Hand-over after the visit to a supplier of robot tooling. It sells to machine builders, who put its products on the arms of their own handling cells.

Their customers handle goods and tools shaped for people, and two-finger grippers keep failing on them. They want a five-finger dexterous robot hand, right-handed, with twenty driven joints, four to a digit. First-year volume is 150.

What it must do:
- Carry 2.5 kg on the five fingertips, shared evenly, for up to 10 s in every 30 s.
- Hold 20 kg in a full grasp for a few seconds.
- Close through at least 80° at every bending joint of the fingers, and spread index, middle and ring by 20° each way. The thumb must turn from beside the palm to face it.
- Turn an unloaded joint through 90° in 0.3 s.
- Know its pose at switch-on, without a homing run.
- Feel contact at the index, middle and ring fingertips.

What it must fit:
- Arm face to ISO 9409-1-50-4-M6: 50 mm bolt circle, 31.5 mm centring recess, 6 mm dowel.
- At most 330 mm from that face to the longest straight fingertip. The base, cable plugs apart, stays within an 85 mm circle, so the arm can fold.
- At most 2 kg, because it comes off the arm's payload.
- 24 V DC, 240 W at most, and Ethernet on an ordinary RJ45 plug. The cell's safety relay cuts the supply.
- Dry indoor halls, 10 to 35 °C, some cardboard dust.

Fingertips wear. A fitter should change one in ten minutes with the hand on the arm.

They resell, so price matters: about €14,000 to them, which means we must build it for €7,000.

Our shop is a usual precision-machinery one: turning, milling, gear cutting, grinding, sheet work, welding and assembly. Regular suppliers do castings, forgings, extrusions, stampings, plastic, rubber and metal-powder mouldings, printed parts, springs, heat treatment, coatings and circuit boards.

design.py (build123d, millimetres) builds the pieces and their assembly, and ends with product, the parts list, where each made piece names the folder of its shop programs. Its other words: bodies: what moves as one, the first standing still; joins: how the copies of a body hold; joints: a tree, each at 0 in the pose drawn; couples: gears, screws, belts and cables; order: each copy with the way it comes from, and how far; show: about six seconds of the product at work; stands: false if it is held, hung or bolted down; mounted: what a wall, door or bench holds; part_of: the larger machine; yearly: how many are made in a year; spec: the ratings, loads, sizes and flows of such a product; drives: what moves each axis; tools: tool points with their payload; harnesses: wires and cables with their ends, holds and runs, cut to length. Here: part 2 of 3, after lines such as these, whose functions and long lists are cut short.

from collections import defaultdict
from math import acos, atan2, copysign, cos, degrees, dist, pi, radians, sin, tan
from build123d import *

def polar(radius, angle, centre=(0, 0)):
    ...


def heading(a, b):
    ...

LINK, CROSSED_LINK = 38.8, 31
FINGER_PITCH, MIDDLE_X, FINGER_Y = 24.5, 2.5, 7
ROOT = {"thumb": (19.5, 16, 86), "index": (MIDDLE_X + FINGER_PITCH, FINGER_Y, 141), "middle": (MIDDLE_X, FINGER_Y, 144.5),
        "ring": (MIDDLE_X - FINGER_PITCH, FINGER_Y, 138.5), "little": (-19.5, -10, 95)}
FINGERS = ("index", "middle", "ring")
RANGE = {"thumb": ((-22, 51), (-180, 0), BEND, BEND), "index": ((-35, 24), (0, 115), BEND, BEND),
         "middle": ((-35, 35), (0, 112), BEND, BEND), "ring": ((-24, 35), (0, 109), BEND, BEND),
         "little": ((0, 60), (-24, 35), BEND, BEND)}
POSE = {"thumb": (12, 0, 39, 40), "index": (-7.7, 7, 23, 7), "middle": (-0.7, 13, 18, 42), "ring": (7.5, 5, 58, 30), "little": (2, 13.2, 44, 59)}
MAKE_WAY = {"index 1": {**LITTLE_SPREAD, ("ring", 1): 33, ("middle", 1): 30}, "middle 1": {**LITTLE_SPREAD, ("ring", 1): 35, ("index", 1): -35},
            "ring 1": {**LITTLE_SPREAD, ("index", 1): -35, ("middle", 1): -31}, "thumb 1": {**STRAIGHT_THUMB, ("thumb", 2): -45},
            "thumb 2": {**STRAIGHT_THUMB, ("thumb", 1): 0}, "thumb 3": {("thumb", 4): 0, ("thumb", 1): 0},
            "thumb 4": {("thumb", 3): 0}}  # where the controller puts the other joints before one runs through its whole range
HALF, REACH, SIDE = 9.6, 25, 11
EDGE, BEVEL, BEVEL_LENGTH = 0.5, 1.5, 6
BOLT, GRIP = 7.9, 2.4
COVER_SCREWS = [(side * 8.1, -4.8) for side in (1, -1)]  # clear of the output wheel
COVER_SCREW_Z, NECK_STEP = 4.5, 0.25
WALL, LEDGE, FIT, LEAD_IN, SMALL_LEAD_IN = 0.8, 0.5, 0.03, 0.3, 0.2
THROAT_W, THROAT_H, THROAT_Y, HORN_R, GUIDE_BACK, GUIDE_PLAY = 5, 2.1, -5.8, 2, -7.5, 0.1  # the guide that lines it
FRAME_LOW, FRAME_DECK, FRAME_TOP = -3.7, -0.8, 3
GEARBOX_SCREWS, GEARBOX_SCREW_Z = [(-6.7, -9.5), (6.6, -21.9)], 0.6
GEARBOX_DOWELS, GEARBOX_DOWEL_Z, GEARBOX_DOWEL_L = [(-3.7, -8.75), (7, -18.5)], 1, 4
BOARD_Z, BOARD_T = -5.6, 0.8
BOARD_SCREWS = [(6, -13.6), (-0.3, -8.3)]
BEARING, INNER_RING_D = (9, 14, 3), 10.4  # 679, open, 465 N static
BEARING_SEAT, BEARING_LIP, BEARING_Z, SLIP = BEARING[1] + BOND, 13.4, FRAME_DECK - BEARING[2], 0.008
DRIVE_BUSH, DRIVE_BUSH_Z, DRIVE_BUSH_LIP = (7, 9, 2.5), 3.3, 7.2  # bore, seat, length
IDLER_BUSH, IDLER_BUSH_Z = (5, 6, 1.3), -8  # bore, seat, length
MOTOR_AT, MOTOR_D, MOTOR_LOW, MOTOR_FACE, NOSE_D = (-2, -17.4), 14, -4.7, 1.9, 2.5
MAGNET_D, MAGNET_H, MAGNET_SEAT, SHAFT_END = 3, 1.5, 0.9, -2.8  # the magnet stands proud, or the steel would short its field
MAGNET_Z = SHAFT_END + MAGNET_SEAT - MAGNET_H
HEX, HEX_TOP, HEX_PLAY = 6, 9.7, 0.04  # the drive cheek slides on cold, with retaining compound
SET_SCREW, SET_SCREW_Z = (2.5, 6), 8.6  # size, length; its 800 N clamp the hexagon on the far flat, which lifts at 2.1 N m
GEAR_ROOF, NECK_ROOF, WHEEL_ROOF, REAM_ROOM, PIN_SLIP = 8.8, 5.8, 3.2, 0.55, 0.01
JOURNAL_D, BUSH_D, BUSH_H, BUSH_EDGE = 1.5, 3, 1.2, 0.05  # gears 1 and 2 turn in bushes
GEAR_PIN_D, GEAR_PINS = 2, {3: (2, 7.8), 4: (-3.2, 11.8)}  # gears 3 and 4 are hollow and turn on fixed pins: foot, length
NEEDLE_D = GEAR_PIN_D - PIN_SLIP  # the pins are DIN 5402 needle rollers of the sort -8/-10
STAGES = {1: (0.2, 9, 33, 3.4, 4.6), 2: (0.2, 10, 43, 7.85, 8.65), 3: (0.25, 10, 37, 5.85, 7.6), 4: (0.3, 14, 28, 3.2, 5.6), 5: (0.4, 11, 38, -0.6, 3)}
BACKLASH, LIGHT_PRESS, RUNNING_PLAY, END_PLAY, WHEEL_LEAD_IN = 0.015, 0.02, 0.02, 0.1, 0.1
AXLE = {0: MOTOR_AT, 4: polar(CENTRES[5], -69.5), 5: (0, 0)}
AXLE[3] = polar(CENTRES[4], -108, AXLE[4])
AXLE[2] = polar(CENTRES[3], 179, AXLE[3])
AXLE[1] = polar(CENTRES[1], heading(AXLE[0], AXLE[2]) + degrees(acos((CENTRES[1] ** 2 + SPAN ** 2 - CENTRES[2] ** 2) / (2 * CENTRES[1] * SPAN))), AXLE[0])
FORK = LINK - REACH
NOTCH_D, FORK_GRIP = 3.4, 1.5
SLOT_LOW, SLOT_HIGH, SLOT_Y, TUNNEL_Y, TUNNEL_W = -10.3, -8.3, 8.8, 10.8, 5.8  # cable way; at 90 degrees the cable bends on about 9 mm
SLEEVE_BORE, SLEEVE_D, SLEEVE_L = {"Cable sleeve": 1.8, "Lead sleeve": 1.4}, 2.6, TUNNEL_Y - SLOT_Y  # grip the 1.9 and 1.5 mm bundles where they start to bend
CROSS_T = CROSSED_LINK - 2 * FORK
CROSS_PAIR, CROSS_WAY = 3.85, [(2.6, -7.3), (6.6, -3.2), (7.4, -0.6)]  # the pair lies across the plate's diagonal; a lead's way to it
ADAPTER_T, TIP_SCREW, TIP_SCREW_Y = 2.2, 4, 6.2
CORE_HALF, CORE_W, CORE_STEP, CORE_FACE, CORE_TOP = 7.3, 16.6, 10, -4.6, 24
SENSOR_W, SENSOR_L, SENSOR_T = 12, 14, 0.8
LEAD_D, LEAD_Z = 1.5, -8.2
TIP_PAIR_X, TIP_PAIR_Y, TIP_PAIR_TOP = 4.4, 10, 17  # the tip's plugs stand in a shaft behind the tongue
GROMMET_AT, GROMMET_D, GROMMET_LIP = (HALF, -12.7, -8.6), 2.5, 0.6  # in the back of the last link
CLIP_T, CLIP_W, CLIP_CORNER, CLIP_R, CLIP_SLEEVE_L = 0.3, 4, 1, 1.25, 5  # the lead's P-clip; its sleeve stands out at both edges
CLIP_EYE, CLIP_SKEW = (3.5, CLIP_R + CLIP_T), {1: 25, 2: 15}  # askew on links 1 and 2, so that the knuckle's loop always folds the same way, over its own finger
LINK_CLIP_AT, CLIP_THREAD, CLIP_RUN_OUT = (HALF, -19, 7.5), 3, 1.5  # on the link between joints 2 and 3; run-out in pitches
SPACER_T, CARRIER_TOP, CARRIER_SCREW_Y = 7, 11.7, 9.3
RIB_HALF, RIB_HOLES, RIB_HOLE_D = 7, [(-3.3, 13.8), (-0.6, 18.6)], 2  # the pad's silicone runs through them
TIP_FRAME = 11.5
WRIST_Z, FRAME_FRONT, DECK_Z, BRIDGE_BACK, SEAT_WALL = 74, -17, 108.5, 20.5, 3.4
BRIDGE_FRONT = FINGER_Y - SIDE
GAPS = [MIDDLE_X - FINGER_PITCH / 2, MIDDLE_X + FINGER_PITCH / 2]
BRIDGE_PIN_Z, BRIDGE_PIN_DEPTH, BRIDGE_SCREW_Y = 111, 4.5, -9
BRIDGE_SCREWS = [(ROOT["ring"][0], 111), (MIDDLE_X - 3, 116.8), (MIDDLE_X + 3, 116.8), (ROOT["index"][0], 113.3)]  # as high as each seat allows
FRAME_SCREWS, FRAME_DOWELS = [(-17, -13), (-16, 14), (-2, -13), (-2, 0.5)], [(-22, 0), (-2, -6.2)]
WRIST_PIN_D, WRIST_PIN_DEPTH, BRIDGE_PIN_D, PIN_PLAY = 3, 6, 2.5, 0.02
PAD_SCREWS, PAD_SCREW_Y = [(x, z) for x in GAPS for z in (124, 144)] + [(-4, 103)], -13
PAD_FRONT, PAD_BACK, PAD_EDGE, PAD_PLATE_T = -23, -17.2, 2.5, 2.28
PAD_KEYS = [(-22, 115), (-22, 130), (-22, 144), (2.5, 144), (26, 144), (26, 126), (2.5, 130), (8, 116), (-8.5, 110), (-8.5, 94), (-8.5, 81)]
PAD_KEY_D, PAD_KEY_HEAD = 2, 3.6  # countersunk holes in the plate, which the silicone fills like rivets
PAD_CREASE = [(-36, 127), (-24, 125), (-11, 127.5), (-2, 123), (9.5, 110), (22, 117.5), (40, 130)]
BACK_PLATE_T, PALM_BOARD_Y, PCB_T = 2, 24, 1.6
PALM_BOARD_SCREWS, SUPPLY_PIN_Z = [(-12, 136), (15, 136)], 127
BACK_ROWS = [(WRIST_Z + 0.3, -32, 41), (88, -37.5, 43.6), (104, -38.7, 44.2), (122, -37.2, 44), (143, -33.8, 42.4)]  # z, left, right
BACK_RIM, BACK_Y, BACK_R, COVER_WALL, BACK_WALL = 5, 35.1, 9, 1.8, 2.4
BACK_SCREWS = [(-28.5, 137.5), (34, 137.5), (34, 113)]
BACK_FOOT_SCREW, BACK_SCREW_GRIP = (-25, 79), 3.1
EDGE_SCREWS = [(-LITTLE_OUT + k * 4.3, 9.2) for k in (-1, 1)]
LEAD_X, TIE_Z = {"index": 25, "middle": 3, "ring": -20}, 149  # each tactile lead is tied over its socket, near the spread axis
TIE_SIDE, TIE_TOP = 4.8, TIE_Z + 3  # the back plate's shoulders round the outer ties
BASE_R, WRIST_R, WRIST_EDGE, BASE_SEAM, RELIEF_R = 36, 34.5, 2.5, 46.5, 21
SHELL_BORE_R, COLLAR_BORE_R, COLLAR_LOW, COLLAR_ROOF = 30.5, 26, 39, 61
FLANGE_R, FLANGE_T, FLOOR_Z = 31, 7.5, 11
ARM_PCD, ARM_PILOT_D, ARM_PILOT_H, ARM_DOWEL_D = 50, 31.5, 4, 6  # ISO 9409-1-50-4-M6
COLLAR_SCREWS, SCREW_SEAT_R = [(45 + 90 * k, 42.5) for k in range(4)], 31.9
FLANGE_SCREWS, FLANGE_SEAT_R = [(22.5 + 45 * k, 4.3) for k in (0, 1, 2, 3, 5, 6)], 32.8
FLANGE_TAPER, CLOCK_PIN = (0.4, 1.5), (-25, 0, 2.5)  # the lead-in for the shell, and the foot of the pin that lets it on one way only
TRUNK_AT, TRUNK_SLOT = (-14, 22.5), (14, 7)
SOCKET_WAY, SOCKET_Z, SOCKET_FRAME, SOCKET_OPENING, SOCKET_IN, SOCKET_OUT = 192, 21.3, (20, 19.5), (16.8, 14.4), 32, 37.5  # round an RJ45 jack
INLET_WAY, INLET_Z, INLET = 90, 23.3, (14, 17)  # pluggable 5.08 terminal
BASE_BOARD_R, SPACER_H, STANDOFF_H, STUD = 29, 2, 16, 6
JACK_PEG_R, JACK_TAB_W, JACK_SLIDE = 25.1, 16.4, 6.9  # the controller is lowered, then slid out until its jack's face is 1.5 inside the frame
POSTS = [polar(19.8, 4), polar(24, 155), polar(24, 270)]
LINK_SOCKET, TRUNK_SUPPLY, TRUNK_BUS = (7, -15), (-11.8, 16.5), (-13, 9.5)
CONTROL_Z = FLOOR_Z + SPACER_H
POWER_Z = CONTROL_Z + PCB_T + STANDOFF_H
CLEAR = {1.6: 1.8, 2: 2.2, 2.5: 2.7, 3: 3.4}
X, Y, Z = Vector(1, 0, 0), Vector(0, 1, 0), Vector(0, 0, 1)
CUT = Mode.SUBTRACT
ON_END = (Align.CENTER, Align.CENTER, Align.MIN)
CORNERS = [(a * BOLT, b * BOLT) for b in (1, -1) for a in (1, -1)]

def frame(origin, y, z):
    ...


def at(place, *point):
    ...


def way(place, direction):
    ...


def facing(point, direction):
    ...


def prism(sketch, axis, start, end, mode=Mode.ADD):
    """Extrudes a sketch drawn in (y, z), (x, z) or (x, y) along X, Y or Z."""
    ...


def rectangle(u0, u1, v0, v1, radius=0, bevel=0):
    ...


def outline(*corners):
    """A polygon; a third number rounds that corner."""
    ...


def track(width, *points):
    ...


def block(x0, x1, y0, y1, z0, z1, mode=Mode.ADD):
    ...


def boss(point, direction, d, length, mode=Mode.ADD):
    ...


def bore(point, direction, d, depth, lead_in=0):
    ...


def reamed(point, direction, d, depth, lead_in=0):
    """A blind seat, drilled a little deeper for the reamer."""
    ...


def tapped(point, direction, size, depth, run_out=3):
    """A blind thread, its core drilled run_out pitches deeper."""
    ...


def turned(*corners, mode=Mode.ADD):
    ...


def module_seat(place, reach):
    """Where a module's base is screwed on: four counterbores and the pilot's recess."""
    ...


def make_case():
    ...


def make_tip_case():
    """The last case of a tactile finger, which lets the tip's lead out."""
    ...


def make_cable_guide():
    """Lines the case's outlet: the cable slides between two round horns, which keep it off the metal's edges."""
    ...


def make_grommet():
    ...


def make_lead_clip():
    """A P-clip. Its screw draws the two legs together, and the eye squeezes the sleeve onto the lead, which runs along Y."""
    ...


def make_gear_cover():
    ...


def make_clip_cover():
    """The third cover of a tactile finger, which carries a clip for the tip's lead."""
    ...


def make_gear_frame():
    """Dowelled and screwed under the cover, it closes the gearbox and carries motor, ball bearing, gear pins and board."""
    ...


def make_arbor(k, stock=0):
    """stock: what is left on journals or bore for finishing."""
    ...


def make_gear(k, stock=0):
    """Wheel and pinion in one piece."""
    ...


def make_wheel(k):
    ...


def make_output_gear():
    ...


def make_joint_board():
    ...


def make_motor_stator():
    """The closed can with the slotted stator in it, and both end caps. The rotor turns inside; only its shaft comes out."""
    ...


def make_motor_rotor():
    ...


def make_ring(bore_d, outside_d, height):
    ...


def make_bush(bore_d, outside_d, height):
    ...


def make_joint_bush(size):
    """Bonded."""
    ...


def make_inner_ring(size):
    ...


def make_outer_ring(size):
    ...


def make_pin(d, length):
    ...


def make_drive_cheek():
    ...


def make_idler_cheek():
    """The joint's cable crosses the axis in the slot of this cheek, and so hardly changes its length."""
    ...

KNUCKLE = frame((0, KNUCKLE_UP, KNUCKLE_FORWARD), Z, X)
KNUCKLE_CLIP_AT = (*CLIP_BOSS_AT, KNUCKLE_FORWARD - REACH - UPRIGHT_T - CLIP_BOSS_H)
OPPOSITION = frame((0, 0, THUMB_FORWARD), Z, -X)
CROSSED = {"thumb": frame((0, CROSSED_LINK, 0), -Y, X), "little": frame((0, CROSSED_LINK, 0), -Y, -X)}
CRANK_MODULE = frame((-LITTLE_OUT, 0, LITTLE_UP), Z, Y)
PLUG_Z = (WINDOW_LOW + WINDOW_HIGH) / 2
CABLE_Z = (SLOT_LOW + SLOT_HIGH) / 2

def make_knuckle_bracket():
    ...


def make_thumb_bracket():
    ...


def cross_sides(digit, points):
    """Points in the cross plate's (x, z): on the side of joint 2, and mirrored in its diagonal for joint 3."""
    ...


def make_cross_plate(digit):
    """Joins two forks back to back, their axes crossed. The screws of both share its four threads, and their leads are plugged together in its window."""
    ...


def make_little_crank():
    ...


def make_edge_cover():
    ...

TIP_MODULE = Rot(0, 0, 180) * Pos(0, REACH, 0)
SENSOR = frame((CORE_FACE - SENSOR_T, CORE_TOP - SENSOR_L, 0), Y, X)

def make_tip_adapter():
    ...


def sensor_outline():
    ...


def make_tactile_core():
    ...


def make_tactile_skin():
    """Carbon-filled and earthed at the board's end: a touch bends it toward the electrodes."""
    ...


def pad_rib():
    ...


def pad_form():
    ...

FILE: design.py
def make_tip_pad():
    with BuildPart() as p:
        add(pad_form())
        prism(pad_rib(), "Z", -RIB_HALF, RIB_HALF, CUT)
    return p.part


# ---- Palm, in the frame of the mounting face.
SEAT = {"thumb": frame(ROOT["thumb"], X, -Y), "little": frame(ROOT["little"], -Y, -Z), **{d: frame(ROOT[d], Z, -Y) for d in FINGERS}}
THUMB_WALL, LITTLE_WALL = ROOT["thumb"][0] - REACH, ROOT["little"][1] + REACH
BACK_PLATE_Y = BRIDGE_BACK + BACK_PLATE_T


def make_palm_frame():
    left, back, floor, top = -30, LITTLE_WALL + SEAT_WALL, ROOT["little"][2] - SIDE - 0.5, 149
    with BuildPart() as p:
        block(left, THUMB_WALL, FRAME_FRONT, back, WRIST_Z, floor)
        block(left, THUMB_WALL, LITTLE_WALL, back, WRIST_Z, DECK_Z)
        block(THUMB_WALL - SEAT_WALL, 2.5, FRAME_FRONT, ROOT["thumb"][1] - SIDE - 0.4, WRIST_Z, DECK_Z)
        block(THUMB_WALL - SEAT_WALL, THUMB_WALL, FRAME_FRONT, back, WRIST_Z, DECK_Z)
        block(THUMB_WALL - SEAT_WALL, THUMB_WALL, back, ROOT["thumb"][1] + SIDE, WRIST_Z, 97)
        prism(outline((-28, DECK_Z - 1.5, 4), (32, DECK_Z - 1.5, 2), (32, top, 4), (-28, top, 4)), "Y", FRAME_FRONT, BRIDGE_FRONT)
        prism(outline((left, 113), (-7, 113, 5), (-7, 119.4), (12, 119.4), (20, 115.8, 5), (35, 115.8), (35, top), (left, top)), "Y", BRIDGE_FRONT - 0.5, BRIDGE_FRONT, CUT)
        prism(rectangle(-24, 28, 120.5, top - 2, 5), "Y", PAD_SCREW_Y, BRIDGE_FRONT, CUT)
        bore((left, LITTLE_WALL - 2.1, floor), X, 4.2, THUMB_WALL - SEAT_WALL - left)  # corner relief
        prism(outline((left, FRAME_FRONT), (left + 5, FRAME_FRONT), (left, FRAME_FRONT + 5)), "Z", WRIST_Z, 90, CUT)
        for digit in ("thumb", "little"):
            module_seat(SEAT[digit], REACH if digit == "thumb" else SEAT_WALL - GRIP)
            extrude(SEAT[digit] * Pos(0, -REACH, 0) * Plane.XZ.location * track(4.4, (-1.5, PLUG_Z), (1.5, PLUG_Z)), amount=SEAT_WALL, dir=way(SEAT[digit], -Y), mode=CUT)
        for x, y in FRAME_SCREWS:
            tapped((x, y, WRIST_Z), Z, 3, 6)
        tapped((BACK_FOOT_SCREW[0], back, BACK_FOOT_SCREW[1]), -Y, 2, 4.5)
        for x, y in FRAME_DOWELS:
            reamed((x, y, WRIST_Z), Z, WRIST_PIN_D + PIN_PLAY, 5, LEAD_IN)
        for x, z in BRIDGE_SCREWS:
            bore((x, BRIDGE_FRONT, z), -Y, CLEAR[2.5], REACH)
            bore((x, BRIDGE_SCREW_Y, z), -Y, 5, REACH)
        for x in GAPS:
            bore((x, BRIDGE_FRONT, BRIDGE_PIN_Z), -Y, BRIDGE_PIN_D + PIN_PLAY, REACH)
        for x, z in PAD_SCREWS:
            bore((x, PAD_SCREW_Y, z), -Y, CLEAR[2], REACH)
        bore((PAD_SCREWS[-1][0], PAD_SCREW_Y, PAD_SCREWS[-1][1]), Y, 4.2, 2 * REACH)
    return p.part


def make_finger_bridge():
    """Screwed to the frame at its front, it rests on the frame's walls at its back, where a grasp presses it down."""
    ends = [ROOT["ring"][0] - HALF - 0.8, GAPS[0] + 1, GAPS[1] - 1, ROOT["index"][0] + HALF + 0.8]
    with BuildPart() as p:
        for digit, x0, x1 in zip(FINGERS[::-1], ends, ends[1:]):
            block(x0, x1, BRIDGE_FRONT, BRIDGE_BACK, DECK_Z, ROOT[digit][2] - REACH)
        for digit in FINGERS:
            x = ROOT[digit][0]
            module_seat(SEAT[digit], REACH)
            prism(rectangle(x - 3.5, x + 3.5, FINGER_Y - PLUG_Z - 2.4, 30, 2.1), "Z", DECK_Z, DECK_Z + REACH, CUT)
        for x, z in BRIDGE_SCREWS:
            tapped((x, BRIDGE_FRONT, z), Y, 2.5, 6)
        for x in GAPS:
            reamed((x, BRIDGE_FRONT, BRIDGE_PIN_Z), Y, BRIDGE_PIN_D - LIGHT_PRESS, BRIDGE_PIN_DEPTH, LEAD_IN)
            tapped((x, BRIDGE_BACK, BRIDGE_PIN_Z), -Y, 2, 5)
    return p.part


def make_back_plate():
    left, right = LEAD_X["ring"] - TIE_SIDE, LEAD_X["index"] + TIE_SIDE
    with BuildPart() as p:
        prism(outline((-31.5, DECK_Z), (36.8, DECK_Z), (36.8, 141.5, 2), (right, 141.5, 3.3), (right, TIE_TOP, 2), (22.8, TIE_TOP, 3.3), (21, 168, 3), (15.5, 168, 2),
                      (10, 160, 3.3), (-6, 160, 3.3), (-14, 168, 2), (-19, 168, 3), (-19, TIE_TOP, 3.3), (left, TIE_TOP, 2), (left, 141.5, 3.3), (-31.5, 141.5, 2)),
              "Y", BRIDGE_BACK, BACK_PLATE_Y)
        for digit in FINGERS:
            prism(track(7, (ROOT[digit][0], DECK_Z - 5), (ROOT[digit][0], ROOT[digit][2] - REACH - 2)), "Y", BRIDGE_BACK, BACK_PLATE_Y, CUT)
            for side in (-1, 1):
                bore((LEAD_X[digit] + 2.2 * side, BRIDGE_BACK, TIE_Z), Y, CLEAR[2], BACK_PLATE_T)
        prism(track(7, (GAPS[0] - 2.5, SUPPLY_PIN_Z), (GAPS[0] + 2.5, SUPPLY_PIN_Z)), "Y", BRIDGE_BACK, BACK_PLATE_Y, CUT)
        for x, z in PALM_BOARD_SCREWS + BACK_SCREWS:
            boss((x, BRIDGE_BACK, z), Y, 4.4, PALM_BOARD_Y - BRIDGE_BACK)
            bore((x, BRIDGE_BACK, z), Y, 2, REACH)
        for x in GAPS:
            bore((x, BRIDGE_BACK, BRIDGE_PIN_Z), Y, CLEAR[2], REACH)
    return p.part


def pad_plate_outline():
    return outline((-11, 77, 1), (-6, 77, 1), (-6, 96, 6), (2, 106, 6), (14, 113, 6), (24, 117, 4), (31.5, 124, 3), (31.5, 149.5, 4), (-27.5, 149, 4), (-27.5, 109.5, 5), (-11, 109.5, 2))


def keyed_plate():
    with BuildPart() as p:
        prism(pad_plate_outline(), "Y", FRAME_FRONT - PAD_PLATE_T, FRAME_FRONT)
        for x, z in PAD_KEYS:
            bore((x, FRAME_FRONT, z), -Y, PAD_KEY_D, PAD_PLATE_T, (PAD_KEY_HEAD - PAD_KEY_D) / 2)
    return p.part


def make_pad_plate():
    with BuildPart() as p:
        add(keyed_plate())
        for x, z in PAD_SCREWS:
            bore((x, FRAME_FRONT, z), -Y, 2, PAD_PLATE_T)
    return p.part


def make_palm_pad():
    low, notch = WRIST_Z + 0.2, -18.4
    with BuildPart() as p:
        prism(outline((-30, low, 4.5), (0.3, low, 2.6), (-3.6, 87, 20), (-0.5, 99.5, 15), (10.5, 105, 2), (13, 108.2, 3), (22, 109.6, 16), (33.2, 103.8, 3),
                      (35.2, 126, 60), (34.4, 153.7, 6), (10.5, 154, 1), (8.3, 158.4, 5), (-2.5, 158.4, 5), (-5, 152, 1), (-30.4, 152, 6),
                      (-31.6, 105.6, 8), (notch, 105.6, 0.6), (notch, 82, 0.6), (-30, 82, 2.6)), "Y", PAD_FRONT, PAD_BACK)
        fillet(p.edges().group_by(Axis.Y)[0], PAD_EDGE)
        for stations in (PAD_CREASE[:5], PAD_CREASE[4:]):  # the hollow of the palm
            for x, z in stations:
                with BuildSketch(Plane.YZ.offset(x)):
                    with BuildLine():
                        ThreePointArc((PAD_FRONT - 0.2, z - 0.5), (PAD_FRONT + 2.7, (z + 149) / 2), (PAD_FRONT - 0.2, 149))
                        Line((PAD_FRONT - 0.2, 149), (PAD_FRONT - 0.2, z - 0.5))
                    make_face()
            loft(mode=CUT)
        (x0, z0), (x1, z1) = PAD_CREASE[4], PAD_CREASE[6]
        with BuildSketch(Plane((x0, PAD_FRONT, z0 - 2), x_dir=Y, z_dir=(x1 - x0, 0, z1 - z0))):  # falls away to the thumb
            Polygon((-0.2, 1), (-0.2, -20), (4.5, -20), align=None)
        extrude(amount=45, mode=CUT)
        add(keyed_plate(), mode=CUT)
        bore((*ROOT["little"][:2], ROOT["little"][2] - SIDE - 0.5), Z, 2 * HALF + 0.8, 2 * SIDE - 2)
    return p.part


def back_form(wall=0, back_wall=0):
    with BuildPart() as p:
        for z, left, right in BACK_ROWS:
            with BuildSketch(Plane.XY.offset(z)):
                add(rectangle(left + wall, right - wall, -20, BACK_Y - back_wall, BACK_R - wall))
        loft()
    return p.part


def make_back_cover():
    low, top = BACK_ROWS[0][0], BACK_ROWS[-1][0]
    with BuildPart() as hollow:
        add(back_form(COVER_WALL, BACK_WALL))
        block(-60, 60, 0, 60, low + COVER_WALL, top - COVER_WALL, Mode.INTERSECT)
        for x, z in BACK_SCREWS:
            boss((x, PALM_BOARD_Y, z), Y, 6, REACH, CUT)
        boss((BACK_FOOT_SCREW[0], LITTLE_WALL + SEAT_WALL, BACK_FOOT_SCREW[1]), Y, 6.4, REACH, CUT)
    with BuildPart() as p:
        add(back_form())
        fillet(p.edges().group_by(Axis.Z)[-1], 1.5)
        block(-60, 60, -30, BACK_RIM, 0, 200, CUT)
        add(hollow.part, mode=CUT)
        block(-32, 37.2, 0, BACK_PLATE_Y + 0.3, top - 5, top + 1, CUT)
        block(-45, 0, 0, BACK_PLATE_Y + 0.3, top - 3.5, top + 1, CUT)
        block(-30.4, 20, 0, LITTLE_WALL + SEAT_WALL, low - 1, low + 2, CUT)
        block(-21.4, 20, 0, 28, low - 1, low + 2, CUT)
        bore((ROOT["thumb"][0], 0, ROOT["thumb"][2]), Y, 2 * RELIEF_R, 28)
        for x in LEAD_X.values():
            prism(rectangle(x - 3.4, x + 3.4, 20, 29.6, 1), "Z", top - 3, top + 1, CUT)
        for x, y, z in [(x, PALM_BOARD_Y, z) for x, z in BACK_SCREWS] + [(BACK_FOOT_SCREW[0], LITTLE_WALL + SEAT_WALL, BACK_FOOT_SCREW[1])]:
            bore((x, y, z), Y, 2.4, REACH)
            bore((x, y + BACK_SCREW_GRIP, z), Y, 4.2, REACH)
    return p.part


PALM_BOARD = frame((0, PALM_BOARD_Y, 0), -Z, Y)  # the board's y is the product's -z
PALM_BOARD_EDGE = [(-35, 108), (-23.2, 108), (-23.2, 124, 1), (-17.5, 124, 1), (-17.5, 114), (-2, 114), (-2, 124, 1), (6, 124, 1), (6, 116), (27, 116), (27, 124, 1),
                   (38, 124), (38, 132, 1), (30.8, 133.5, 1), (30.8, 139.5), (-25, 139.5), (-25, 132, 1), (-33, 132), (-35, 116)]


def make_palm_board():
    with BuildPart() as p:
        prism(outline(*[(c[0], -c[1], *c[2:]) for c in PALM_BOARD_EDGE]), "Z", 0, PCB_T)
        for x, z in PALM_BOARD_SCREWS:
            bore((x, -z, 0), Z, CLEAR[2], PCB_T)
    return p.part


def make_tactile_board():
    with BuildPart() as p:
        prism(sensor_outline(), "Z", 0, SENSOR_T)
    return p.part


# ---- Base.
def base_r(z):
    return BASE_R + (WRIST_R - BASE_R) * z / WRIST_Z


def radial(angle, z, r=0):
    """A frame on the base's wall: Z outward, Y up."""
    return frame((*polar(r, angle), z), Z, (*polar(1, angle), 0))


def make_collar():
    spigot = SHELL_BORE_R - FIT
    with BuildPart() as p:
        turned((0, WRIST_Z), (WRIST_R, WRIST_Z, WRIST_EDGE), (base_r(BASE_SEAM), BASE_SEAM + LEAD_IN), (base_r(BASE_SEAM) - LEAD_IN, BASE_SEAM), (spigot, BASE_SEAM),
               (spigot, COLLAR_LOW + EDGE), (spigot - EDGE, COLLAR_LOW), (COLLAR_BORE_R, COLLAR_LOW), (COLLAR_BORE_R, COLLAR_ROOF), (0, COLLAR_ROOF))
        bore((ROOT["thumb"][0], -BASE_R, ROOT["thumb"][2]), Y, 2 * RELIEF_R, 2 * BASE_R)
        (x, y), (length, width) = TRUNK_AT, TRUNK_SLOT
        prism(track(width, (x - (length - width) / 2, y), (x + (length - width) / 2, y)), "Z", COLLAR_ROOF - 9, WRIST_Z, CUT)
        for x, y in FRAME_SCREWS:
            bore((x, y, WRIST_Z), -Z, CLEAR[3], WRIST_Z - COLLAR_ROOF)
        for x, y in FRAME_DOWELS:
            reamed((x, y, WRIST_Z), -Z, WRIST_PIN_D - LIGHT_PRESS, WRIST_PIN_DEPTH, LEAD_IN)
        for angle, z in COLLAR_SCREWS:
            bore((0, 0, z), way(radial(angle, z), Z), 3, BASE_R)
    return p.part


def make_base_shell():
    with BuildPart() as p:
        turned((FLANGE_R + EDGE, 0), (BASE_R - EDGE, 0), (BASE_R, EDGE), (base_r(BASE_SEAM), BASE_SEAM - LEAD_IN), (base_r(BASE_SEAM) - LEAD_IN, BASE_SEAM),
               (SHELL_BORE_R + EDGE, BASE_SEAM), (SHELL_BORE_R, BASE_SEAM - EDGE), (SHELL_BORE_R, FLOOR_Z), (0, FLOOR_Z), (0, FLANGE_T), (FLANGE_R, FLANGE_T), (FLANGE_R, EDGE))
        for x, y in POSTS:
            bore((x, y, FLANGE_T), Z, 2.5, FLOOR_Z - FLANGE_T)
        bore((*CLOCK_PIN[:2], FLANGE_T), Z, WRIST_PIN_D + PIN_PLAY, FLOOR_Z - FLANGE_T, LEAD_IN)
        for rows, r in ((COLLAR_SCREWS, SCREW_SEAT_R), (FLANGE_SCREWS, FLANGE_SEAT_R)):
            for seat in [radial(angle, z, r) for angle, z in rows]:
                bore(seat.position, way(seat, Z), 6.4, HALF)
                bore(seat.position, way(seat, -Z), CLEAR[3], 3)
        for angle, z, size in ((SOCKET_WAY, SOCKET_Z, SOCKET_FRAME), (INLET_WAY, INLET_Z, INLET)):
            with BuildSketch(Plane(radial(angle, z))):
                RectangleRounded(*size, 2.1)
            extrude(amount=2 * BASE_R, mode=CUT)
    return p.part


def make_arm_flange():
    """Its spigot centres it in the arm's 31.5 H7 recess. It is bolted on first, with low-head screws; the hand then slips over it."""
    r, spigot, (taper, length) = FLANGE_R - FIT, (ARM_PILOT_D - PIN_PLAY) / 2, FLANGE_TAPER
    with BuildPart() as p:  # ISO 9409-1-50-4-M6
        turned((0, -ARM_PILOT_H), (spigot - EDGE, -ARM_PILOT_H), (spigot, EDGE - ARM_PILOT_H), (spigot, 0), (r, 0), (r, FLANGE_T - length), (r - taper, FLANGE_T), (0, FLANGE_T))
        reamed((*CLOCK_PIN[:2], FLANGE_T), -Z, WRIST_PIN_D - LIGHT_PRESS, FLANGE_T - CLOCK_PIN[2], LEAD_IN)
        with Locations((0, 0, FLANGE_T)), PolarLocations(ARM_PCD / 2, 4, 45):
            CounterBoreHole(3.3, 5.25, 4.3)
        bore((0, ARM_PCD / 2, 0), Z, ARM_DOWEL_D, FLANGE_T)
        for angle, z in FLANGE_SCREWS:
            tapped(radial(angle, z, FLANGE_R).position, way(radial(angle, z), -Z), 3, 6)
    return p.part


def make_socket_frame():
    with BuildPart() as p:
        with BuildSketch():
            RectangleRounded(SOCKET_FRAME[0] - 0.1, SOCKET_FRAME[1] - 0.1, 2.1)
            RectangleRounded(*SOCKET_OPENING, 0.85, mode=CUT)
        extrude(amount=SOCKET_OUT - SOCKET_IN)
        chamfer(p.edges().group_by(Axis.Z)[-1], LEAD_IN)
    return p.part


def make_base_board():
    with BuildPart() as p:
        Cylinder(BASE_BOARD_R, PCB_T, align=ON_END)
        for x, y in POSTS:
            bore((x, y, 0), Z, CLEAR[2.5], PCB_T)
    return p.part


def make_controller_board():
    with BuildPart() as p:
        add(make_base_board())
        boss((*polar(JACK_SLIDE, SOCKET_WAY), 0), Z, 2 * SHELL_BORE_R - 0.6, PCB_T, Mode.INTERSECT)
        prism(Rot(0, 0, SOCKET_WAY) * rectangle(JACK_PEG_R, SOCKET_IN - 0.3, -JACK_TAB_W / 2, JACK_TAB_W / 2), "Z", 0, PCB_T)
        for side in (-1, 1):
            bore(at(radial(SOCKET_WAY, 0, JACK_PEG_R), side * 5.71, 0, 0), Z, 3.25, PCB_T)
    return p.part


def make_standoff():
    with BuildPart() as p:
        with BuildSketch():
            RegularPolygon(2.5, 6, major_radius=False)
        extrude(amount=STANDOFF_H)
        boss((0, 0, 0), -Z, 2.5, STUD)
        bore((0, 0, STANDOFF_H), -Z, 2.5, 10)
    return p.part


# ---- Where every copy stands, what it moves with, and when it goes in.
MOUNT = Pos(0, 0, ARM_PILOT_H)  # the mounting face, when the spigot stands on the floor
places, bodies = defaultdict(list), defaultdict(list, palm=[])
joins, joints, couples, drives, tools, order, harnesses = [], [], [], [], [], [], []
MODULE, FORK_AT, FORK_SCREWS, BOARD, SLEEVE, CLIP = {}, {}, {}, {}, {}, {}


def copy(piece, place=MOUNT, body="palm"):
    places[piece].append(place)
    bodies[body].append(name := f"{piece}-{len(places[piece])}")
    return name


def put(copies, direction=None, travel=25):
    return {"put": [copies] if isinstance(copies, str) else list(copies), **({"from": direction, "travel": travel} if direction is not None else {})}


def group(name, *steps):
    order.append({"group": name, "steps": list(steps)})
    return "@" + name


def screws(size, points, out, body="palm", place=MOUNT, travel=8):
    """The step that puts screws in, each with threadlocker; out is the way their heads face."""
    return put([copy(f"Screw {size}", place * facing(point, out), body) for point in points], way(place, out), travel)


def base_screws(place, body):
    return screws("M1.6x5", [(x, -REACH - GRIP, z) for x, z in CORNERS], -Y, body, place, 30)

def servo(digit, number, place, angle, sense=1, case_moves=False):
    """A module at place, its fork at angle. sense: the way the fork turns on the module as the joint's value rises.
    It is finished and tested on the bench, its lead hanging out of the idler cheek."""
    name, before = f"{digit} {number}", f"{digit} {number - 1}" if number > 1 else "palm"
    housing, output = (name, before) if case_moves else (before, name)
    fork, up = place * Rot(0, 0, angle), way(place, Z)
    MODULE[digit, number], FORK_AT[digit, number] = place, fork
    pose = POSE[digit][number - 1]
    joints.append({"name": name, "type": "hinge", "on": before, "moves": name, "at": place.position, "axis": up * (-sense if case_moves else sense),
                   "range": [end - pose for end in RANGE[digit][number - 1]]})
    if name in MAKE_WAY:
        joints[-1]["after"] = {f"{d} {n}": q - POSE[d][n - 1] for (d, n), q in MAKE_WAY[name].items()}

    lets_lead_out, carries_clip = (digit in FINGERS and number == n for n in (4, 3))
    case, cover, carrier, stator = (copy(piece, place, housing) for piece in
                                    ("Tip case" if lets_lead_out else "Case", "Clip cover" if carries_clip else "Gear cover", "Gear frame", "Motor stator"))
    BOARD[digit, number] = board = copy("Joint board", place * Pos(0, 0, BOARD_Z), housing)
    low_bushes, high_bushes = ([copy("Arbor bush", place * Pos(*AXLE[k], z), housing) for k in (1, 2)] for z in (MOTOR_FACE, GEAR_ROOF))
    pins = [copy(f"Gear pin 2x{length:.0f}", place * Pos(*AXLE[k], foot), housing) for k, (foot, length) in GEAR_PINS.items()]
    pins += [copy("Dowel 2x4", place * Pos(x, y, GEARBOX_DOWEL_Z), housing) for x, y in GEARBOX_DOWELS]
    gear, drive_cheek, idler_cheek = (copy(piece, fork, output) for piece in ("Output gear", "Drive cheek", "Idler cheek"))
    magnet, idler = copy("Encoder magnet", fork * Pos(0, 0, MAGNET_Z), output), copy("Idler bush", fork * Pos(0, 0, IDLER_BUSH_Z), output)
    SLEEVE[digit, number] = sleeve = copy("Lead sleeve" if lets_lead_out else "Cable sleeve", fork * facing((0, SLOT_Y, CABLE_Z), Y), output)
    guide, drive_bush = copy("Cable guide", place, housing), copy("Drive bush", place * Pos(0, 0, DRIVE_BUSH_Z), housing)
    bearing = [copy("Output bearing outer", place * Pos(0, 0, BEARING_Z), housing), copy("Output bearing inner", fork * Pos(0, 0, BEARING_Z), output)]
    set_screw = copy("Set screw", fork * facing((0, (HEX - HEX_PLAY) / 2 + SET_SCREW[1], SET_SCREW_Z), Y), output)
    joins.extend([[stator, carrier, "glue"], [stator, board, "solder"], [magnet, gear, "glue"], [bearing[0], carrier, "glue"], [drive_bush, cover, "glue"],
                  [bearing[1], gear, "glue"], [drive_cheek, gear, "glue"], [idler, idler_cheek, "glue"], [sleeve, idler_cheek, "glue"], [guide, case, "glue"],
                  *[[b, cover, "press"] for b in high_bushes], *[[b, carrier, "press"] for b in low_bushes],
                  *[[pin, carrier, "glue"] for pin in pins]])  # in H7 holes, with retaining compound

    train, wheel, wheel_angle, driver = {}, gear, angle, name
    for k in (4, 3, 2, 1, 0):  # from the output back to the motor, each pinion's gap on its wheel's tooth
        _, small, large = STAGES[k + 1][:3]
        line, body = heading(AXLE[k + 1], AXLE[k]), f"{name} gear {k}" if k else f"{name} rotor"
        turn = line + 180 + 180 / small + (line - wheel_angle) * large / small
        axle = place * Pos(*AXLE[k]) * Rot(0, 0, turn)
        pinion = copy({0: "Motor rotor", 4: "Arbor 4"}.get(k, f"Gear {k}"), axle, body)
        joints.append({"name": body, "type": "hinge", "on": housing, "moves": body, "at": at(axle, 0, 0, FRAME_TOP), "axis": up})
        couples.append({"follows": body, "drive": driver, "ratio": -large / small * (sense if k == 4 else 1), "between": [pinion, wheel]})
        wheel, wheel_angle, driver, train[k] = pinion, turn, body, pinion
        if k == 4:
            wheel = copy("Wheel 4", axle, body)
            joins.append([wheel, pinion, "press"])
            train[k] = group(body, put(pinion), put(wheel, up, 10))
    drives.append({"joint": name, "by": [stator, pinion], "rated": 0.4, "peak": 2, "speed": 450, "brake": False})  # the driver's current limit sets the peak

    shaft = group(f"{name} output", put(gear), put(bearing, -up, 5), put(magnet, -up, 5))
    lid = group(f"{name} cover", put(cover), put(high_bushes, -up, 12), put(drive_bush, -up, 8))
    gearbox = group(f"{name} gearbox", put(carrier), put(low_bushes + pins, up, 10), put([stator, pinion], -up, 20), put(shaft, up),
                    *[put(train[k], up) for k in (4, 1, 3, 2)], put(lid, up), screws("M1.6x5", [(x, y, GEARBOX_SCREW_Z) for x, y in GEARBOX_SCREWS], -Z, housing, place, 12),
                    put(board, -up, 10), screws("M1.6x4", [(x, y, BOARD_Z) for x, y in BOARD_SCREWS], -Z, housing, place))
    cheeks, FORK_SCREWS[digit, number] = [[put(drive_cheek)], [put(idler_cheek), put(idler, up, 5), put(sleeve, way(fork, Y), 10)]], []
    on_plate = number == 4 if digit in FINGERS else number in (2, 3)
    for x in (BOLT, -BOLT):  # the key reaches each pair with the joint swung away from it
        pair = screws("M1.6x3" if on_plate else "M1.6x4", [(x, FORK - FORK_GRIP, z) for z in (BOLT, -BOLT)], -Y, output, fork)["put"]
        if x * angle < -70 * BOLT:  # a fork that stands across its module: the inner pair is laid in the cheeks now and tightened with the outer
            cheeks = [[*steps, put(screw, way(fork, -Y), 8)] for steps, screw in zip(cheeks, pair)]
        else:
            FORK_SCREWS[digit, number].append({"put": pair, "path": [way(fork, Y * -4.1), way(fork, X * x)]})
    drive_side = group(f"{name} drive side", *cheeks[0]) if cheeks[0][1:] else drive_cheek
    linings = [{"put": [guide], "path": [way(place, Y * -2), up * 25]}]
    if lets_lead_out:
        linings.append(put(copy("Grommet", place * facing(GROMMET_AT, X), housing), way(place, X), 5))
    return group(f"{name} servo", put(case), *linings, put(gearbox, up), screws("M1.6x5", [(x, y, COVER_SCREW_Z) for x, y in COVER_SCREWS], Z, housing, place),
                 put(drive_side, up), put(set_screw, way(fork, Y), 12), put(group(f"{name} idler side", *cheeks[1]), -up))


def tactile_tip(digit, place):
    body = f"{digit} 4"
    adapter, core, skin = (copy(piece, place, body) for piece in ("Tip adapter", "Tactile core", "Tactile skin"))
    BOARD[digit, "tip"] = board = copy("Tactile board", place * SENSOR, body)
    joins.extend([[board, core, "glue"], [skin, core, "glue"]])
    tools.append({"on": skin, "at": at(place, 0, TIP_FRAME, 0), "payload_kg": 0.5})  # a fifth of the 2.5 kg pinch
    tip = group(f"{digit} tip", put(core), put(board, way(place, -X), 10), put(skin, way(place, Y), 30))
    return [put(adapter, way(place, Y), 10), *FORK_SCREWS[digit, 4], put(tip, way(place, Y), 15),
            screws("M2x8", [(-CORE_HALF, TIP_SCREW_Y, z) for z in (-TIP_SCREW, TIP_SCREW)], -X, body, place, 14)]


def lead_clip(digit, link, seat):
    """The steps that clip the tactile lead to a link. The sleeve is slid onto the lead before that gets its plug."""
    body, place, (x, z) = f"{digit} {link}", seat * Rot(0, 0, CLIP_SKEW[link]), CLIP_EYE
    clip, sleeve = copy("Lead clip", place, body), copy("Clip sleeve", place * facing((x, -CLIP_SLEEVE_L / 2, z), Y), body)
    joins.append([sleeve, clip, "clamp"])
    screw = screws("M1.6x3", [(0, 0, 2 * CLIP_T)], Z, body, place)
    CLIP[digit, link] = {"by": sleeve, "at": at(place, x, 0, z), "along": way(place, Y), "after": screw["put"][0]}
    return [put(group(f"{body} clip", put(clip), put(sleeve, way(place, Y), 8)), way(place, Z), 10), screw]


def finger(digit):
    q = POSE[digit]
    steps = [put(servo(digit, 1, MOUNT * SEAT[digit], q[0]))]
    fork, body = FORK_AT[digit, 1], f"{digit} 1"
    steps += [put(copy("Knuckle bracket", fork, body), way(fork, Y), 10), *FORK_SCREWS[digit, 1],
              put(servo(digit, 2, fork * KNUCKLE, q[1] - 90), way(fork, Z), 30), base_screws(fork * KNUCKLE, body)]
    fork = FORK_AT[digit, 2]
    steps += [put(servo(digit, 3, fork * Pos(0, LINK, 0), q[2]), way(fork, Y), 10), *FORK_SCREWS[digit, 2]]
    last = FORK_AT[digit, 3] * Pos(0, LINK, 0)
    steps += [put(servo(digit, 4, last, q[3]), way(last, Y), 10), *FORK_SCREWS[digit, 3]]
    return group(digit, *steps, *tactile_tip(digit, FORK_AT[digit, 4] * Pos(0, FORK, 0)),
                 *lead_clip(digit, 2, MODULE[digit, 3] * frame(LINK_CLIP_AT, Y, X)), *lead_clip(digit, 1, FORK_AT[digit, 1] * frame(KNUCKLE_CLIP_AT, -Y, -Z)))


def outer_joints(digit):
    """Joints 3 and 4 of thumb and little finger, whose modules point to the root, and the plain tip."""
    q, second, body = POSE[digit], FORK_AT[digit, 2], f"{digit} 4"
    third = second * CROSSED[digit]
    fourth = third * Rot(0, 0, q[2]) * Pos(0, -LINK, 0)
    place = fourth * Rot(0, 0, q[3]) * TIP_MODULE.inverse()
    steps = [put(copy(f"{digit.capitalize()} cross plate", second, f"{digit} 2"), way(second, Y), 10), *FORK_SCREWS[digit, 2],
             put(servo(digit, 3, third * Rot(0, 0, q[2]), -q[2], -1, True), way(third, -Y), 10), *FORK_SCREWS[digit, 3],
             put(servo(digit, 4, fourth * Rot(0, 0, q[3]), -q[3], -1, True), way(fourth, -Y), 10), *FORK_SCREWS[digit, 4]]
    spacer, carrier, pad = (copy(piece, place, body) for piece in ("Tip spacer", "Tip carrier", "Tip pad"))
    joins.append([pad, carrier, "overmould"])
    tools.append({"on": pad, "at": at(place, 0, TIP_FRAME, 0), "payload_kg": 0.5})
    tip = group(f"{digit} tip", put(carrier), put(pad, way(place, -X), 15))
    return steps + [put(spacer, way(place, Y), 10), base_screws(MODULE[digit, 4], body), put(tip, way(place, Y), 10),
                    screws("M1.6x8", [(1.8 - HALF, CARRIER_SCREW_Y, z) for z in (-TIP_SCREW, TIP_SCREW)], -X, body, place, 12)]


def thumb():
    q = POSE["thumb"]
    first = servo("thumb", 1, MOUNT * SEAT["thumb"], q[0])
    fork = FORK_AT["thumb", 1]
    bracket = group("thumb root", put(servo("thumb", 2, fork * OPPOSITION, q[1] + 90)), put(copy("Thumb bracket", fork, "thumb 1"), way(fork, -Z), 10),
                    base_screws(fork * OPPOSITION, "thumb 1"))
    return group("thumb", put(first), put(bracket, way(fork, Y), 35), *FORK_SCREWS["thumb", 1], *outer_joints("thumb"))


def little():
    q = POSE["little"]
    first = servo("little", 1, MOUNT * SEAT["little"], 90 - q[0], -1)
    fork, crank = FORK_AT["little", 1], MOUNT * Pos(ROOT["little"]) * Rot(0, 0, q[0])
    return group("little", put(first), put(copy("Little crank", crank, "little 1"), way(fork, Y), 10), *FORK_SCREWS["little", 1],
                 put(servo("little", 2, crank * CRANK_MODULE, -q[1], -1), Z, 10), base_screws(crank * CRANK_MODULE, "little 1"),
                 put(copy("Edge cover", crank, "little 1"), way(crank, Y), 35),
                 screws("M2x5", [(x, SIDE + 1.6, z) for x, z in EDGE_SCREWS], Y, "little 1", crank), *outer_joints("little"))


def wall_screws(rows, r):
    return [screws("M3x6", [(0, 0, 0)], Z, place=MOUNT * radial(angle, z, r), travel=12) for angle, z in rows]


def hand():
    digits = {"thumb": thumb(), **{d: finger(d) for d in FINGERS}, "little": little()}
    palm_frame, bridge, collar, pad, pad_plate, shell = (copy(n) for n in ("Palm frame", "Finger bridge", "Collar", "Palm pad", "Pad plate", "Base shell"))
    wrist_pins = [copy("Dowel 3x10", MOUNT * Pos(x, y, WRIST_Z - WRIST_PIN_DEPTH)) for x, y in FRAME_DOWELS]
    bridge_pins = [copy("Dowel 2.5x8", MOUNT * facing((x, BRIDGE_FRONT + BRIDGE_PIN_DEPTH, BRIDGE_PIN_Z), -Y)) for x in GAPS]
    socket = MOUNT * radial(SOCKET_WAY, SOCKET_Z, SOCKET_IN)
    bezel, flange, clock_pin = copy("Socket frame", socket), copy("Arm flange"), copy("Dowel 3x8", MOUNT * Pos(CLOCK_PIN))
    joins.extend([[pad, pad_plate, "overmould"], [bezel, shell, "glue"], [clock_pin, flange, "press"],
                  *[[p, collar, "press"] for p in wrist_pins], *[[p, bridge, "press"] for p in bridge_pins]])
    fingers = group("fingers", put(bridge), put(bridge_pins, -Y, 10), *[step for d in FINGERS for step in (put(digits[d], Z, 10), base_screws(MOUNT * SEAT[d], "palm"))])
    palm = group("hand", put(palm_frame), put(digits["thumb"], X, 60), base_screws(MOUNT * SEAT["thumb"], "palm"),
                 {"put": [digits["little"]], "path": [[0, -1.5, 0], [-50, 0, 0]]}, base_screws(MOUNT * SEAT["little"], "palm"),
                 {"put": [fingers], "path": [[0, 5, 0], [0, 0, 60]]},
                 screws("M2.5x10", [(x, BRIDGE_SCREW_Y, z) for x, z in BRIDGE_SCREWS], -Y, travel=20),
                 put(group("pad", put(pad_plate), put(pad, -Y, 10)), -Y, 40), screws("M2x6", [(x, PAD_SCREW_Y, z) for x, z in PAD_SCREWS], Y, travel=45),
                 put(copy("Back plate"), Y, 15), screws("M2x6", [(x, BACK_PLATE_Y, BRIDGE_PIN_Z) for x in GAPS], Y),
                 put(copy("Palm board", MOUNT * PALM_BOARD), Y, 15), screws("M2x5", [(x, PALM_BOARD_Y + PCB_T, z) for x, z in PALM_BOARD_SCREWS], Y),
                 put(group("collar", put(collar), put(wrist_pins, Z, 10)), -Z, 20), screws("M3x18", [(x, y, COLLAR_ROOF) for x, y in FRAME_SCREWS], -Z, travel=45))
    order.extend([put(shell), put([copy("Board spacer", MOUNT * Pos(x, y, FLOOR_Z)) for x, y in POSTS], Z, 40),
                  {"put": [copy("Controller board", MOUNT * Pos(0, 0, CONTROL_Z))], "path": [way(socket, Z * -JACK_SLIDE), Z * 40]},
                  put([copy("Standoff", MOUNT * Pos(x, y, CONTROL_Z + PCB_T)) for x, y in POSTS], Z, 40), put(copy("Power board", MOUNT * Pos(0, 0, POWER_Z)), Z, 40),
                  screws("M2.5x10", [(x, y, POWER_Z + PCB_T) for x, y in POSTS], Z, travel=15),
                  put(group("flange", put(flange), put(clock_pin, Z, 10)), -Z), *wall_screws(FLANGE_SCREWS, FLANGE_SEAT_R),
                  put(bezel, way(socket, Z), 12), put(palm, Z, 20), *wall_screws(COLLAR_SCREWS, SCREW_SEAT_R), put(copy("Back cover"), Y, 40),
                  screws("M2x6", [(x, PALM_BOARD_Y + BACK_SCREW_GRIP, z) for x, z in BACK_SCREWS]
                         + [(BACK_FOOT_SCREW[0], LITTLE_WALL + SEAT_WALL + BACK_SCREW_GRIP, BACK_FOOT_SCREW[1])], Y, travel=25)])


hand()

# ---- Wiring
# +24V: from the cell's supply and safety relay through the inlet terminal, 10 A fuse, polarity switch and surge clamp; 4 A rated, 10 A at most.
#   The trunk takes it to the palm board, which feeds five digit chains, each behind a slow 2.5 A fuse, on AWG26 and latched 2.5 A contacts.
#   A digit draws 0.1 A holding rated torque, 0.8 A moving under it, and 2.2 A with all four joints stalled at their peak.
# +3V3: 1 A from the power board's converter for the controller; every joint board and the palm board have a step-down converter.
# Each motor is soldered into its joint board and driven by that board's bridges (3.7 A), which its Hall sensors commutate; encoder and thermistor sit on the same board.
# A, B: the RS-485 bus from the controller to all twenty joints and to the palm board, which reads the three tactile tips over I2C.
# The hand has no brakes and no stop button: the cell's safety relay cuts the supply.
POWER_WIRE, DATA_WIRE = "AWG26 PTFE flex black", "AWG30 PTFE flex black"
BUS = [("+24V", POWER_WIRE, 2.2), ("GND", POWER_WIRE, 2.2), ("A", DATA_WIRE, 0.05), ("B", DATA_WIRE, 0.05)]
OUTER_BUS = [(net, wire, min(amps, 1.1)) for net, wire, amps in BUS]  # two joints lie behind a cross plate
PICO_LOCK = {"amps": 2.5}  # Molex Pico-Lock 1.5, four ways, on AWG26
PIGTAIL_HOLD, SERVICE_LOOP = (-5.8, -15, -9.1), [(-2.2, -20.8, -9), (2.4, -16, -9)]  # on the case's floor
TIP_LOOP = [(0, 19.5, 3), (-1.5, 14, 2.5), (-1, 14.5, -3), (2.5, 18, -2)]  # in the core's hollow
OUTER_SPAN, KNUCKLE_SPAN, SPREAD_SPAN = 72, 68, {"index": 33, "middle": 34, "ring": 30}  # a tactile lead from hold to hold over joints 3, 2 and 1
KNUCKLE_LOOP, SPREAD_LOOP = [(13, -13, -3), (17, -23, -9), (26, -33, -5), (20, -36, 6)], (0, 20, -23)  # above the knuckle module and behind its bracket
PALM_SOCKET = {"thumb": (13.8, 116), "index": (31.9, 124), "middle": (3.5, 124), "ring": (-23, 124), "little": (-29.1, 108)}
PALM_BUS = (23.4, 119.3)  # it and the thumb's socket stand between the lanes of the middle and index plugs
PALM_PLUG_Y = PALM_BOARD_Y + PCB_T + 1.5


def harness(name, after, first, second, run, wires, size="", **more):
    harnesses.append({"name": name, "after": after, "ends": {"a": first, "b": second}, "runs": [run],
                      "wires": [[net, f"a.{n}", f"b.{n}", f"{size} {wire}".strip(), amps] for n, (net, wire, amps) in enumerate(wires, 1)], **more})


def on_hand(*points):
    return [at(MOUNT, *point) for point in points]


def socket_of(board, ref, **more):
    return {"board": BOARD.get(board, board), "ref": ref, **more}


def pigtail(digit, n):
    """A module's soldered lead: staked to its board, laid in a loop under it, and led through the guide and across the axis to the sleeve in the idler cheek.
    10 mm of the loop are drawn out through the sleeve to plug the next module in, and fed back; in use it takes up the joint's stroke.
    Gives the end, its two holds, and the run as far as the cheek."""
    module, fork = MODULE[digit, n], FORK_AT[digit, n]
    holds = {f"board {n}": {"by": "glue", "on": BOARD[digit, n], "at": at(module, *PIGTAIL_HOLD), "along": way(module, -Y), "after": BOARD[digit, n]},
             f"cheek {n}": {"by": SLEEVE[digit, n], "at": at(fork, 0, SLOT_Y + SLEEVE_L / 2, CABLE_Z), "along": way(fork, Y)}}
    way_out = [at(module, *point) for point in (*SERVICE_LOOP, (0, THROAT_Y, CABLE_Z))]
    return socket_of((digit, n), "J2", out=way(module, -Z), after=BOARD[digit, n]), holds, ["a", 7.8, f"board {n}", 44, *way_out, f"cheek {n}"]


def joint_cable(digit, n, length=3.6, place=Location(), points=()):
    """Module n's pigtail gets its housing once it is threaded, and is plugged into the next module before that is seated."""
    other = n + 1 if n < 4 else 3
    first, holds, run = pigtail(digit, n)
    harness(f"{digit} {n} cable", BOARD[digit, n], first, socket_of((digit, other), "J1", after=f"@{digit} {other} gearbox", fitted_in_place=True, **PICO_LOCK),
            [*run, length, *[at(place, *point) for point in points], "b"], BUS, holds=holds)


def inline_plug(on, place, middle, out, row, other, after):
    """One half of a wire-to-wire pair, which gets its housing once the lead is threaded."""
    return {"on": on, "by": "PicoBlade 4", "amps": 1.5, "at": at(place, *middle), "out": way(place, out), "row": way(place, row),
            "mates": other, "after": after, "fitted_in_place": True}


def crossing_cables(digit, length):
    """The pigtails of modules 2 and 3 are plugged together and laid in the cross plate before the second fork is screwed on."""
    fork, plate, middle = FORK_AT[digit, 2], f"{digit.capitalize()} cross plate-1", FORK + CROSS_T / 2
    [(x, z)], ways = cross_sides(digit, [(CROSS_PAIR, CROSS_PAIR)])[2], cross_sides(digit, CROSS_WAY)
    for n, other, sense in ((2, 3, 1), (3, 2, -1)):
        first, holds, run = pigtail(digit, n)
        plug = inline_plug(plate, fork, (x, middle, z), Vector(x, 0, -z).normalized() * sense, Vector(x, 0, z).normalized(), f"{digit} {other} cable.b", f"@{digit} 3 servo")
        harness(f"{digit} {n} cable", BOARD[digit, n], first, plug, [*run, length, *[at(fork, u, middle, v) for u, v in ways[n]], "b"], OUTER_BUS, holds=holds)


def root_cable(digit, length, *points):
    x, edge = PALM_SOCKET[digit]
    harness(f"{digit} root cable", f"@{digit} 1 servo", socket_of((digit, 1), "J1", **PICO_LOCK),
            socket_of("Palm board-1", f"J{list(PALM_SOCKET).index(digit) + 1}", after="Palm board-1", fitted_in_place=True, keyed="length", **PICO_LOCK),
            ["a", length, *on_hand(*points, (x, PALM_PLUG_Y, edge - 3)), "b"], [(f"+24V>V_{digit.upper()}", *BUS[0][1:]), *BUS[1:]])


def tactile_lead(digit, *outer_loop):
    """The tip's pigtail is plugged to the last module's lead, and has the slack to come out of the core when the tip is lifted.
    The lead crosses the last joint inside and runs down the back of the finger. It is held on every link, so each loop serves one joint."""
    k, fork, module = FINGERS.index(digit) + 1, FORK_AT[digit, 4], MODULE[digit, 4]
    tip, wires = fork * Pos(0, FORK, 0), [("+3V3", "red", 0.01), ("GND", "black", 0.01), ("SCL", "green", 0.01), ("SDA", "blue", 0.01)]
    upper, lower = (inline_plug(f"Tactile core-{k}", tip, (TIP_PAIR_X, TIP_PAIR_Y, 0), out, Z, f"{digit} {other}", f"@{digit} tip")
                    for out, other in ((Y, "tactile lead.a"), (-Y, "tip pigtail.b")))
    harness(f"{digit} tip pigtail", BOARD[digit, "tip"], socket_of((digit, "tip"), "J1", out=way(tip, X)), upper,
            ["a", 22, *[at(tip, *point) for point in TIP_LOOP], "b"], wires, "AWG32 flex")
    holds = {"cheek": {"by": SLEEVE[digit, 4], "at": at(fork, 0, SLOT_Y + SLEEVE_L / 2, CABLE_Z), "along": way(fork, -Y)},
             "link": {"by": f"Grommet-{k}", "at": at(module, HALF - GROMMET_LIP, *GROMMET_AT[1:]), "along": way(module, X)},
             "link clip": CLIP[digit, 2], "knuckle clip": CLIP[digit, 1],
             "back": {"tie": "Back plate-1", "at": at(MOUNT, LEAD_X[digit], BACK_PLATE_Y + 1, TIE_Z), "along": -Z, "after": "Palm board-1"}}
    run = ["a", 19, at(tip, TIP_PAIR_X, 3.5, -3), at(tip, 1.5, 2, LEAD_Z), "cheek",
           27.5, at(module, 0, THROAT_Y, CABLE_Z), "link",
           OUTER_SPAN, *on_hand(*outer_loop), "link clip",
           KNUCKLE_SPAN, *[at(MODULE[digit, 2], *point) for point in KNUCKLE_LOOP], "knuckle clip",
           SPREAD_SPAN[digit], at(FORK_AT[digit, 1], *SPREAD_LOOP), "back", 10, "b"]
    harness(f"{digit} tactile lead", f"Grommet-{k}", lower, socket_of("Palm board-1", f"J{k + 5}", after="Palm board-1", fitted_in_place=True, keyed="label"),
            {"via": run, "cover": "twisted"}, wires[:2] + [(f"{net}>{net}{k}", *rest) for net, *rest in wires[2:]], "AWG32 flex", holds=holds)


def wiring():
    for digit, length in zip(FINGERS, (23, 19, 25)):
        x, _, z = ROOT[digit]
        joint_cable(digit, 1, 23, FORK_AT[digit, 1], [(0, 18, -10), (0.6 * PLUG_Z, 24.3, -11)])
        joint_cable(digit, 2)
        joint_cable(digit, 3)
        root_cable(digit, length, (x, 18, z - REACH - 3.4), (x, 24, z - REACH - 3))
    tactile_lead("index", (28, -10, 235), (21, -3, 224), (23, 0, 211), (34, -1, 202))  # bows out toward the middle finger, but not behind it
    tactile_lead("middle", (-2, -12, 240), (5, -3, 235), (10, -1, 224), (11, -4, 209))
    tactile_lead("ring", (-39, -24, 230), (-31, -14, 226), (-25, -7, 217), (-22, -3, 203))
    joint_cable("thumb", 1, 47, FORK_AT["thumb", 1], [(1.2, 15.2, -7.3), (4.8, 15.2, -3), (4.4, 15.3, 8.5), (4.4, 11.5, 13), (4.4, 6, 13), (6, 3, 13)])
    joint_cable("little", 1, 25, MOUNT * Pos(ROOT["little"]), [(-17, 0, 8.6), (-22, -0.4, 8.4), (-26, -4.7, 8.8)])
    for digit in ("thumb", "little"):
        crossing_cables(digit, 20)
        joint_cable(digit, 4)
    root_cable("thumb", 50, (-12, 23.1, 88), (-12, 23.1, 96), (-5, 23.1, 101), (6, 25, 105))
    root_cable("little", 24, (-20, 21, 102), (-25, 26, 99.5))
    link = [("+3V3", "orange", 0.2), ("GND", "black", 0.1), ("A", "white", 0.05), ("B", "green", 0.05), ("GND", "black", 0.1), ("SENSE", "yellow", 0.01)]
    harness("Board link", "Controller board-1", socket_of("Controller board-1", "J2"), socket_of("Power board-1", "J2"),
            ["a", 55, *on_hand((20, LINK_SOCKET[1], 18), (22, -3, 22.5), (20, LINK_SOCKET[1], 27)), "b"], link, "AWG28 flex")
    x, y = TRUNK_AT
    harness("Trunk supply", "Power board-1", socket_of("Power board-1", "J3"), socket_of("Palm board-1", "J9", out=-Z, after="@hand"),
            ["a", 60, *on_hand((x + 1, y, WRIST_Z - 2), (x - 1, 28.5, 87)), "b"], [("GND", "black", 4), ("+24V", "red", 4)], "AWG18 silicone")
    harness("Trunk bus", "Power board-1", socket_of("Power board-1", "J4"), socket_of("Palm board-1", "J10", after="@hand"),
            {"via": ["a", 118, *on_hand((x - 5, 13, 50), (x - 4.5, y, 64), (x - 4.5, y, 78), (x - 2, y - 1.5, 97), (-4, y - 1.5, 104), (15, 29, 106)), "b"], "cover": "twisted"},
            [("A", "white", 0.05), ("B", "green", 0.05)], "AWG28 flex")


wiring()

if __name__ == "__main__":
    def copies(piece, shape):
        return [place * shape for place in places[piece]]

    assembly = Compound(children=[
        *copies("Arm flange", make_arm_flange()),  # Arm flange
        *copies("Base shell", make_base_shell()),  # Base shell
        *copies("Collar", make_collar()),  # Collar
        *copies("Socket frame", make_socket_frame()),  # Socket frame
        *copies("Controller board", make_controller_board()),  # Controller board
        *copies("Power board", make_base_board()),  # Power board
        *copies("Board spacer", make_ring(CLEAR[2.5], 5, SPACER_H)),  # Board spacer
        *copies("Standoff", make_standoff()),  # Standoff
        *copies("Palm frame", make_palm_frame()),  # Palm frame
        *copies("Finger bridge", make_finger_bridge()),  # Finger bridge
        *copies("Back plate", make_back_plate()),  # Back plate
        *copies("Palm board", make_palm_board()),  # Palm board
        *copies("Pad plate", make_pad_plate()),  # Pad plate
        *copies("Palm pad", make_palm_pad()),  # Palm pad
        *copies("Back cover", make_back_cover()),  # Back cover
        *copies("Case", make_case()),  # Case
        *copies("Tip case", make_tip_case()),  # Tip case
        *copies("Gear cover", make_gear_cover()),  # Gear cover
        *copies("Clip cover", make_clip_cover()),  # Clip cover
        *copies("Gear frame", make_gear_frame()),  # Gear frame
        *copies("Joint board", make_joint_board()),  # Joint board
        *copies("Motor stator", make_motor_stator()),  # Motor stator
        *copies("Motor rotor", make_motor_rotor()),  # Motor rotor
        *copies("Gear 1", make_gear(1)),  # Gear 1
        *copies("Gear 2", make_gear(2)),  # Gear 2
        *copies("Gear 3", make_gear(3)),  # Gear 3
        *copies("Arbor 4", make_arbor(4)),  # Arbor 4
        *copies("Wheel 4", make_wheel(4)),  # Wheel 4
        *copies("Arbor bush", make_bush(JOURNAL_D, BUSH_D + LIGHT_PRESS, BUSH_H)),  # Arbor bush
        *copies("Gear pin 2x8", make_pin(NEEDLE_D, GEAR_PINS[3][1])),  # Gear pin 2x8
        *copies("Gear pin 2x12", make_pin(NEEDLE_D, GEAR_PINS[4][1])),  # Gear pin 2x12
        *copies("Dowel 2x4", make_pin(GEAR_PIN_D, GEARBOX_DOWEL_L)),  # Dowel 2x4
        *copies("Output gear", make_output_gear()),  # Output gear
        *copies("Encoder magnet", make_pin(MAGNET_D, MAGNET_H)),  # Encoder magnet
        *copies("Output bearing outer", make_outer_ring(BEARING)),  # Output bearing outer
        *copies("Output bearing inner", make_inner_ring(BEARING)),  # Output bearing inner
        *copies("Drive bush", make_joint_bush(DRIVE_BUSH)),  # Drive bush
        *copies("Idler bush", make_joint_bush(IDLER_BUSH)),  # Idler bush
        *copies("Cable guide", make_cable_guide()),  # Cable guide
        *copies("Cable sleeve", make_ring(SLEEVE_BORE["Cable sleeve"], SLEEVE_D, SLEEVE_L)),  # Cable sleeve
        *copies("Lead sleeve", make_ring(SLEEVE_BORE["Lead sleeve"], SLEEVE_D, SLEEVE_L)),  # Lead sleeve
        *copies("Drive cheek", make_drive_cheek()),  # Drive cheek
        *copies("Idler cheek", make_idler_cheek()),  # Idler cheek
        *copies("Knuckle bracket", make_knuckle_bracket()),  # Knuckle bracket
        *copies("Thumb bracket", make_thumb_bracket()),  # Thumb bracket
        *copies("Little crank", make_little_crank()),  # Little crank
        *copies("Edge cover", make_edge_cover()),  # Edge cover
        *copies("Thumb cross plate", make_cross_plate("thumb")),  # Thumb cross plate
        *copies("Little cross plate", make_cross_plate("little")),  # Little cross plate
        *copies("Tip adapter", make_tip_adapter()),  # Tip adapter
        *copies("Tactile core", make_tactile_core()),  # Tactile core
        *copies("Tactile board", make_tactile_board()),  # Tactile board
        *copies("Tactile skin", make_tactile_skin()),  # Tactile skin
        *copies("Grommet", make_grommet()),  # Grommet
        *copies("Lead clip", make_lead_clip()),  # Lead clip
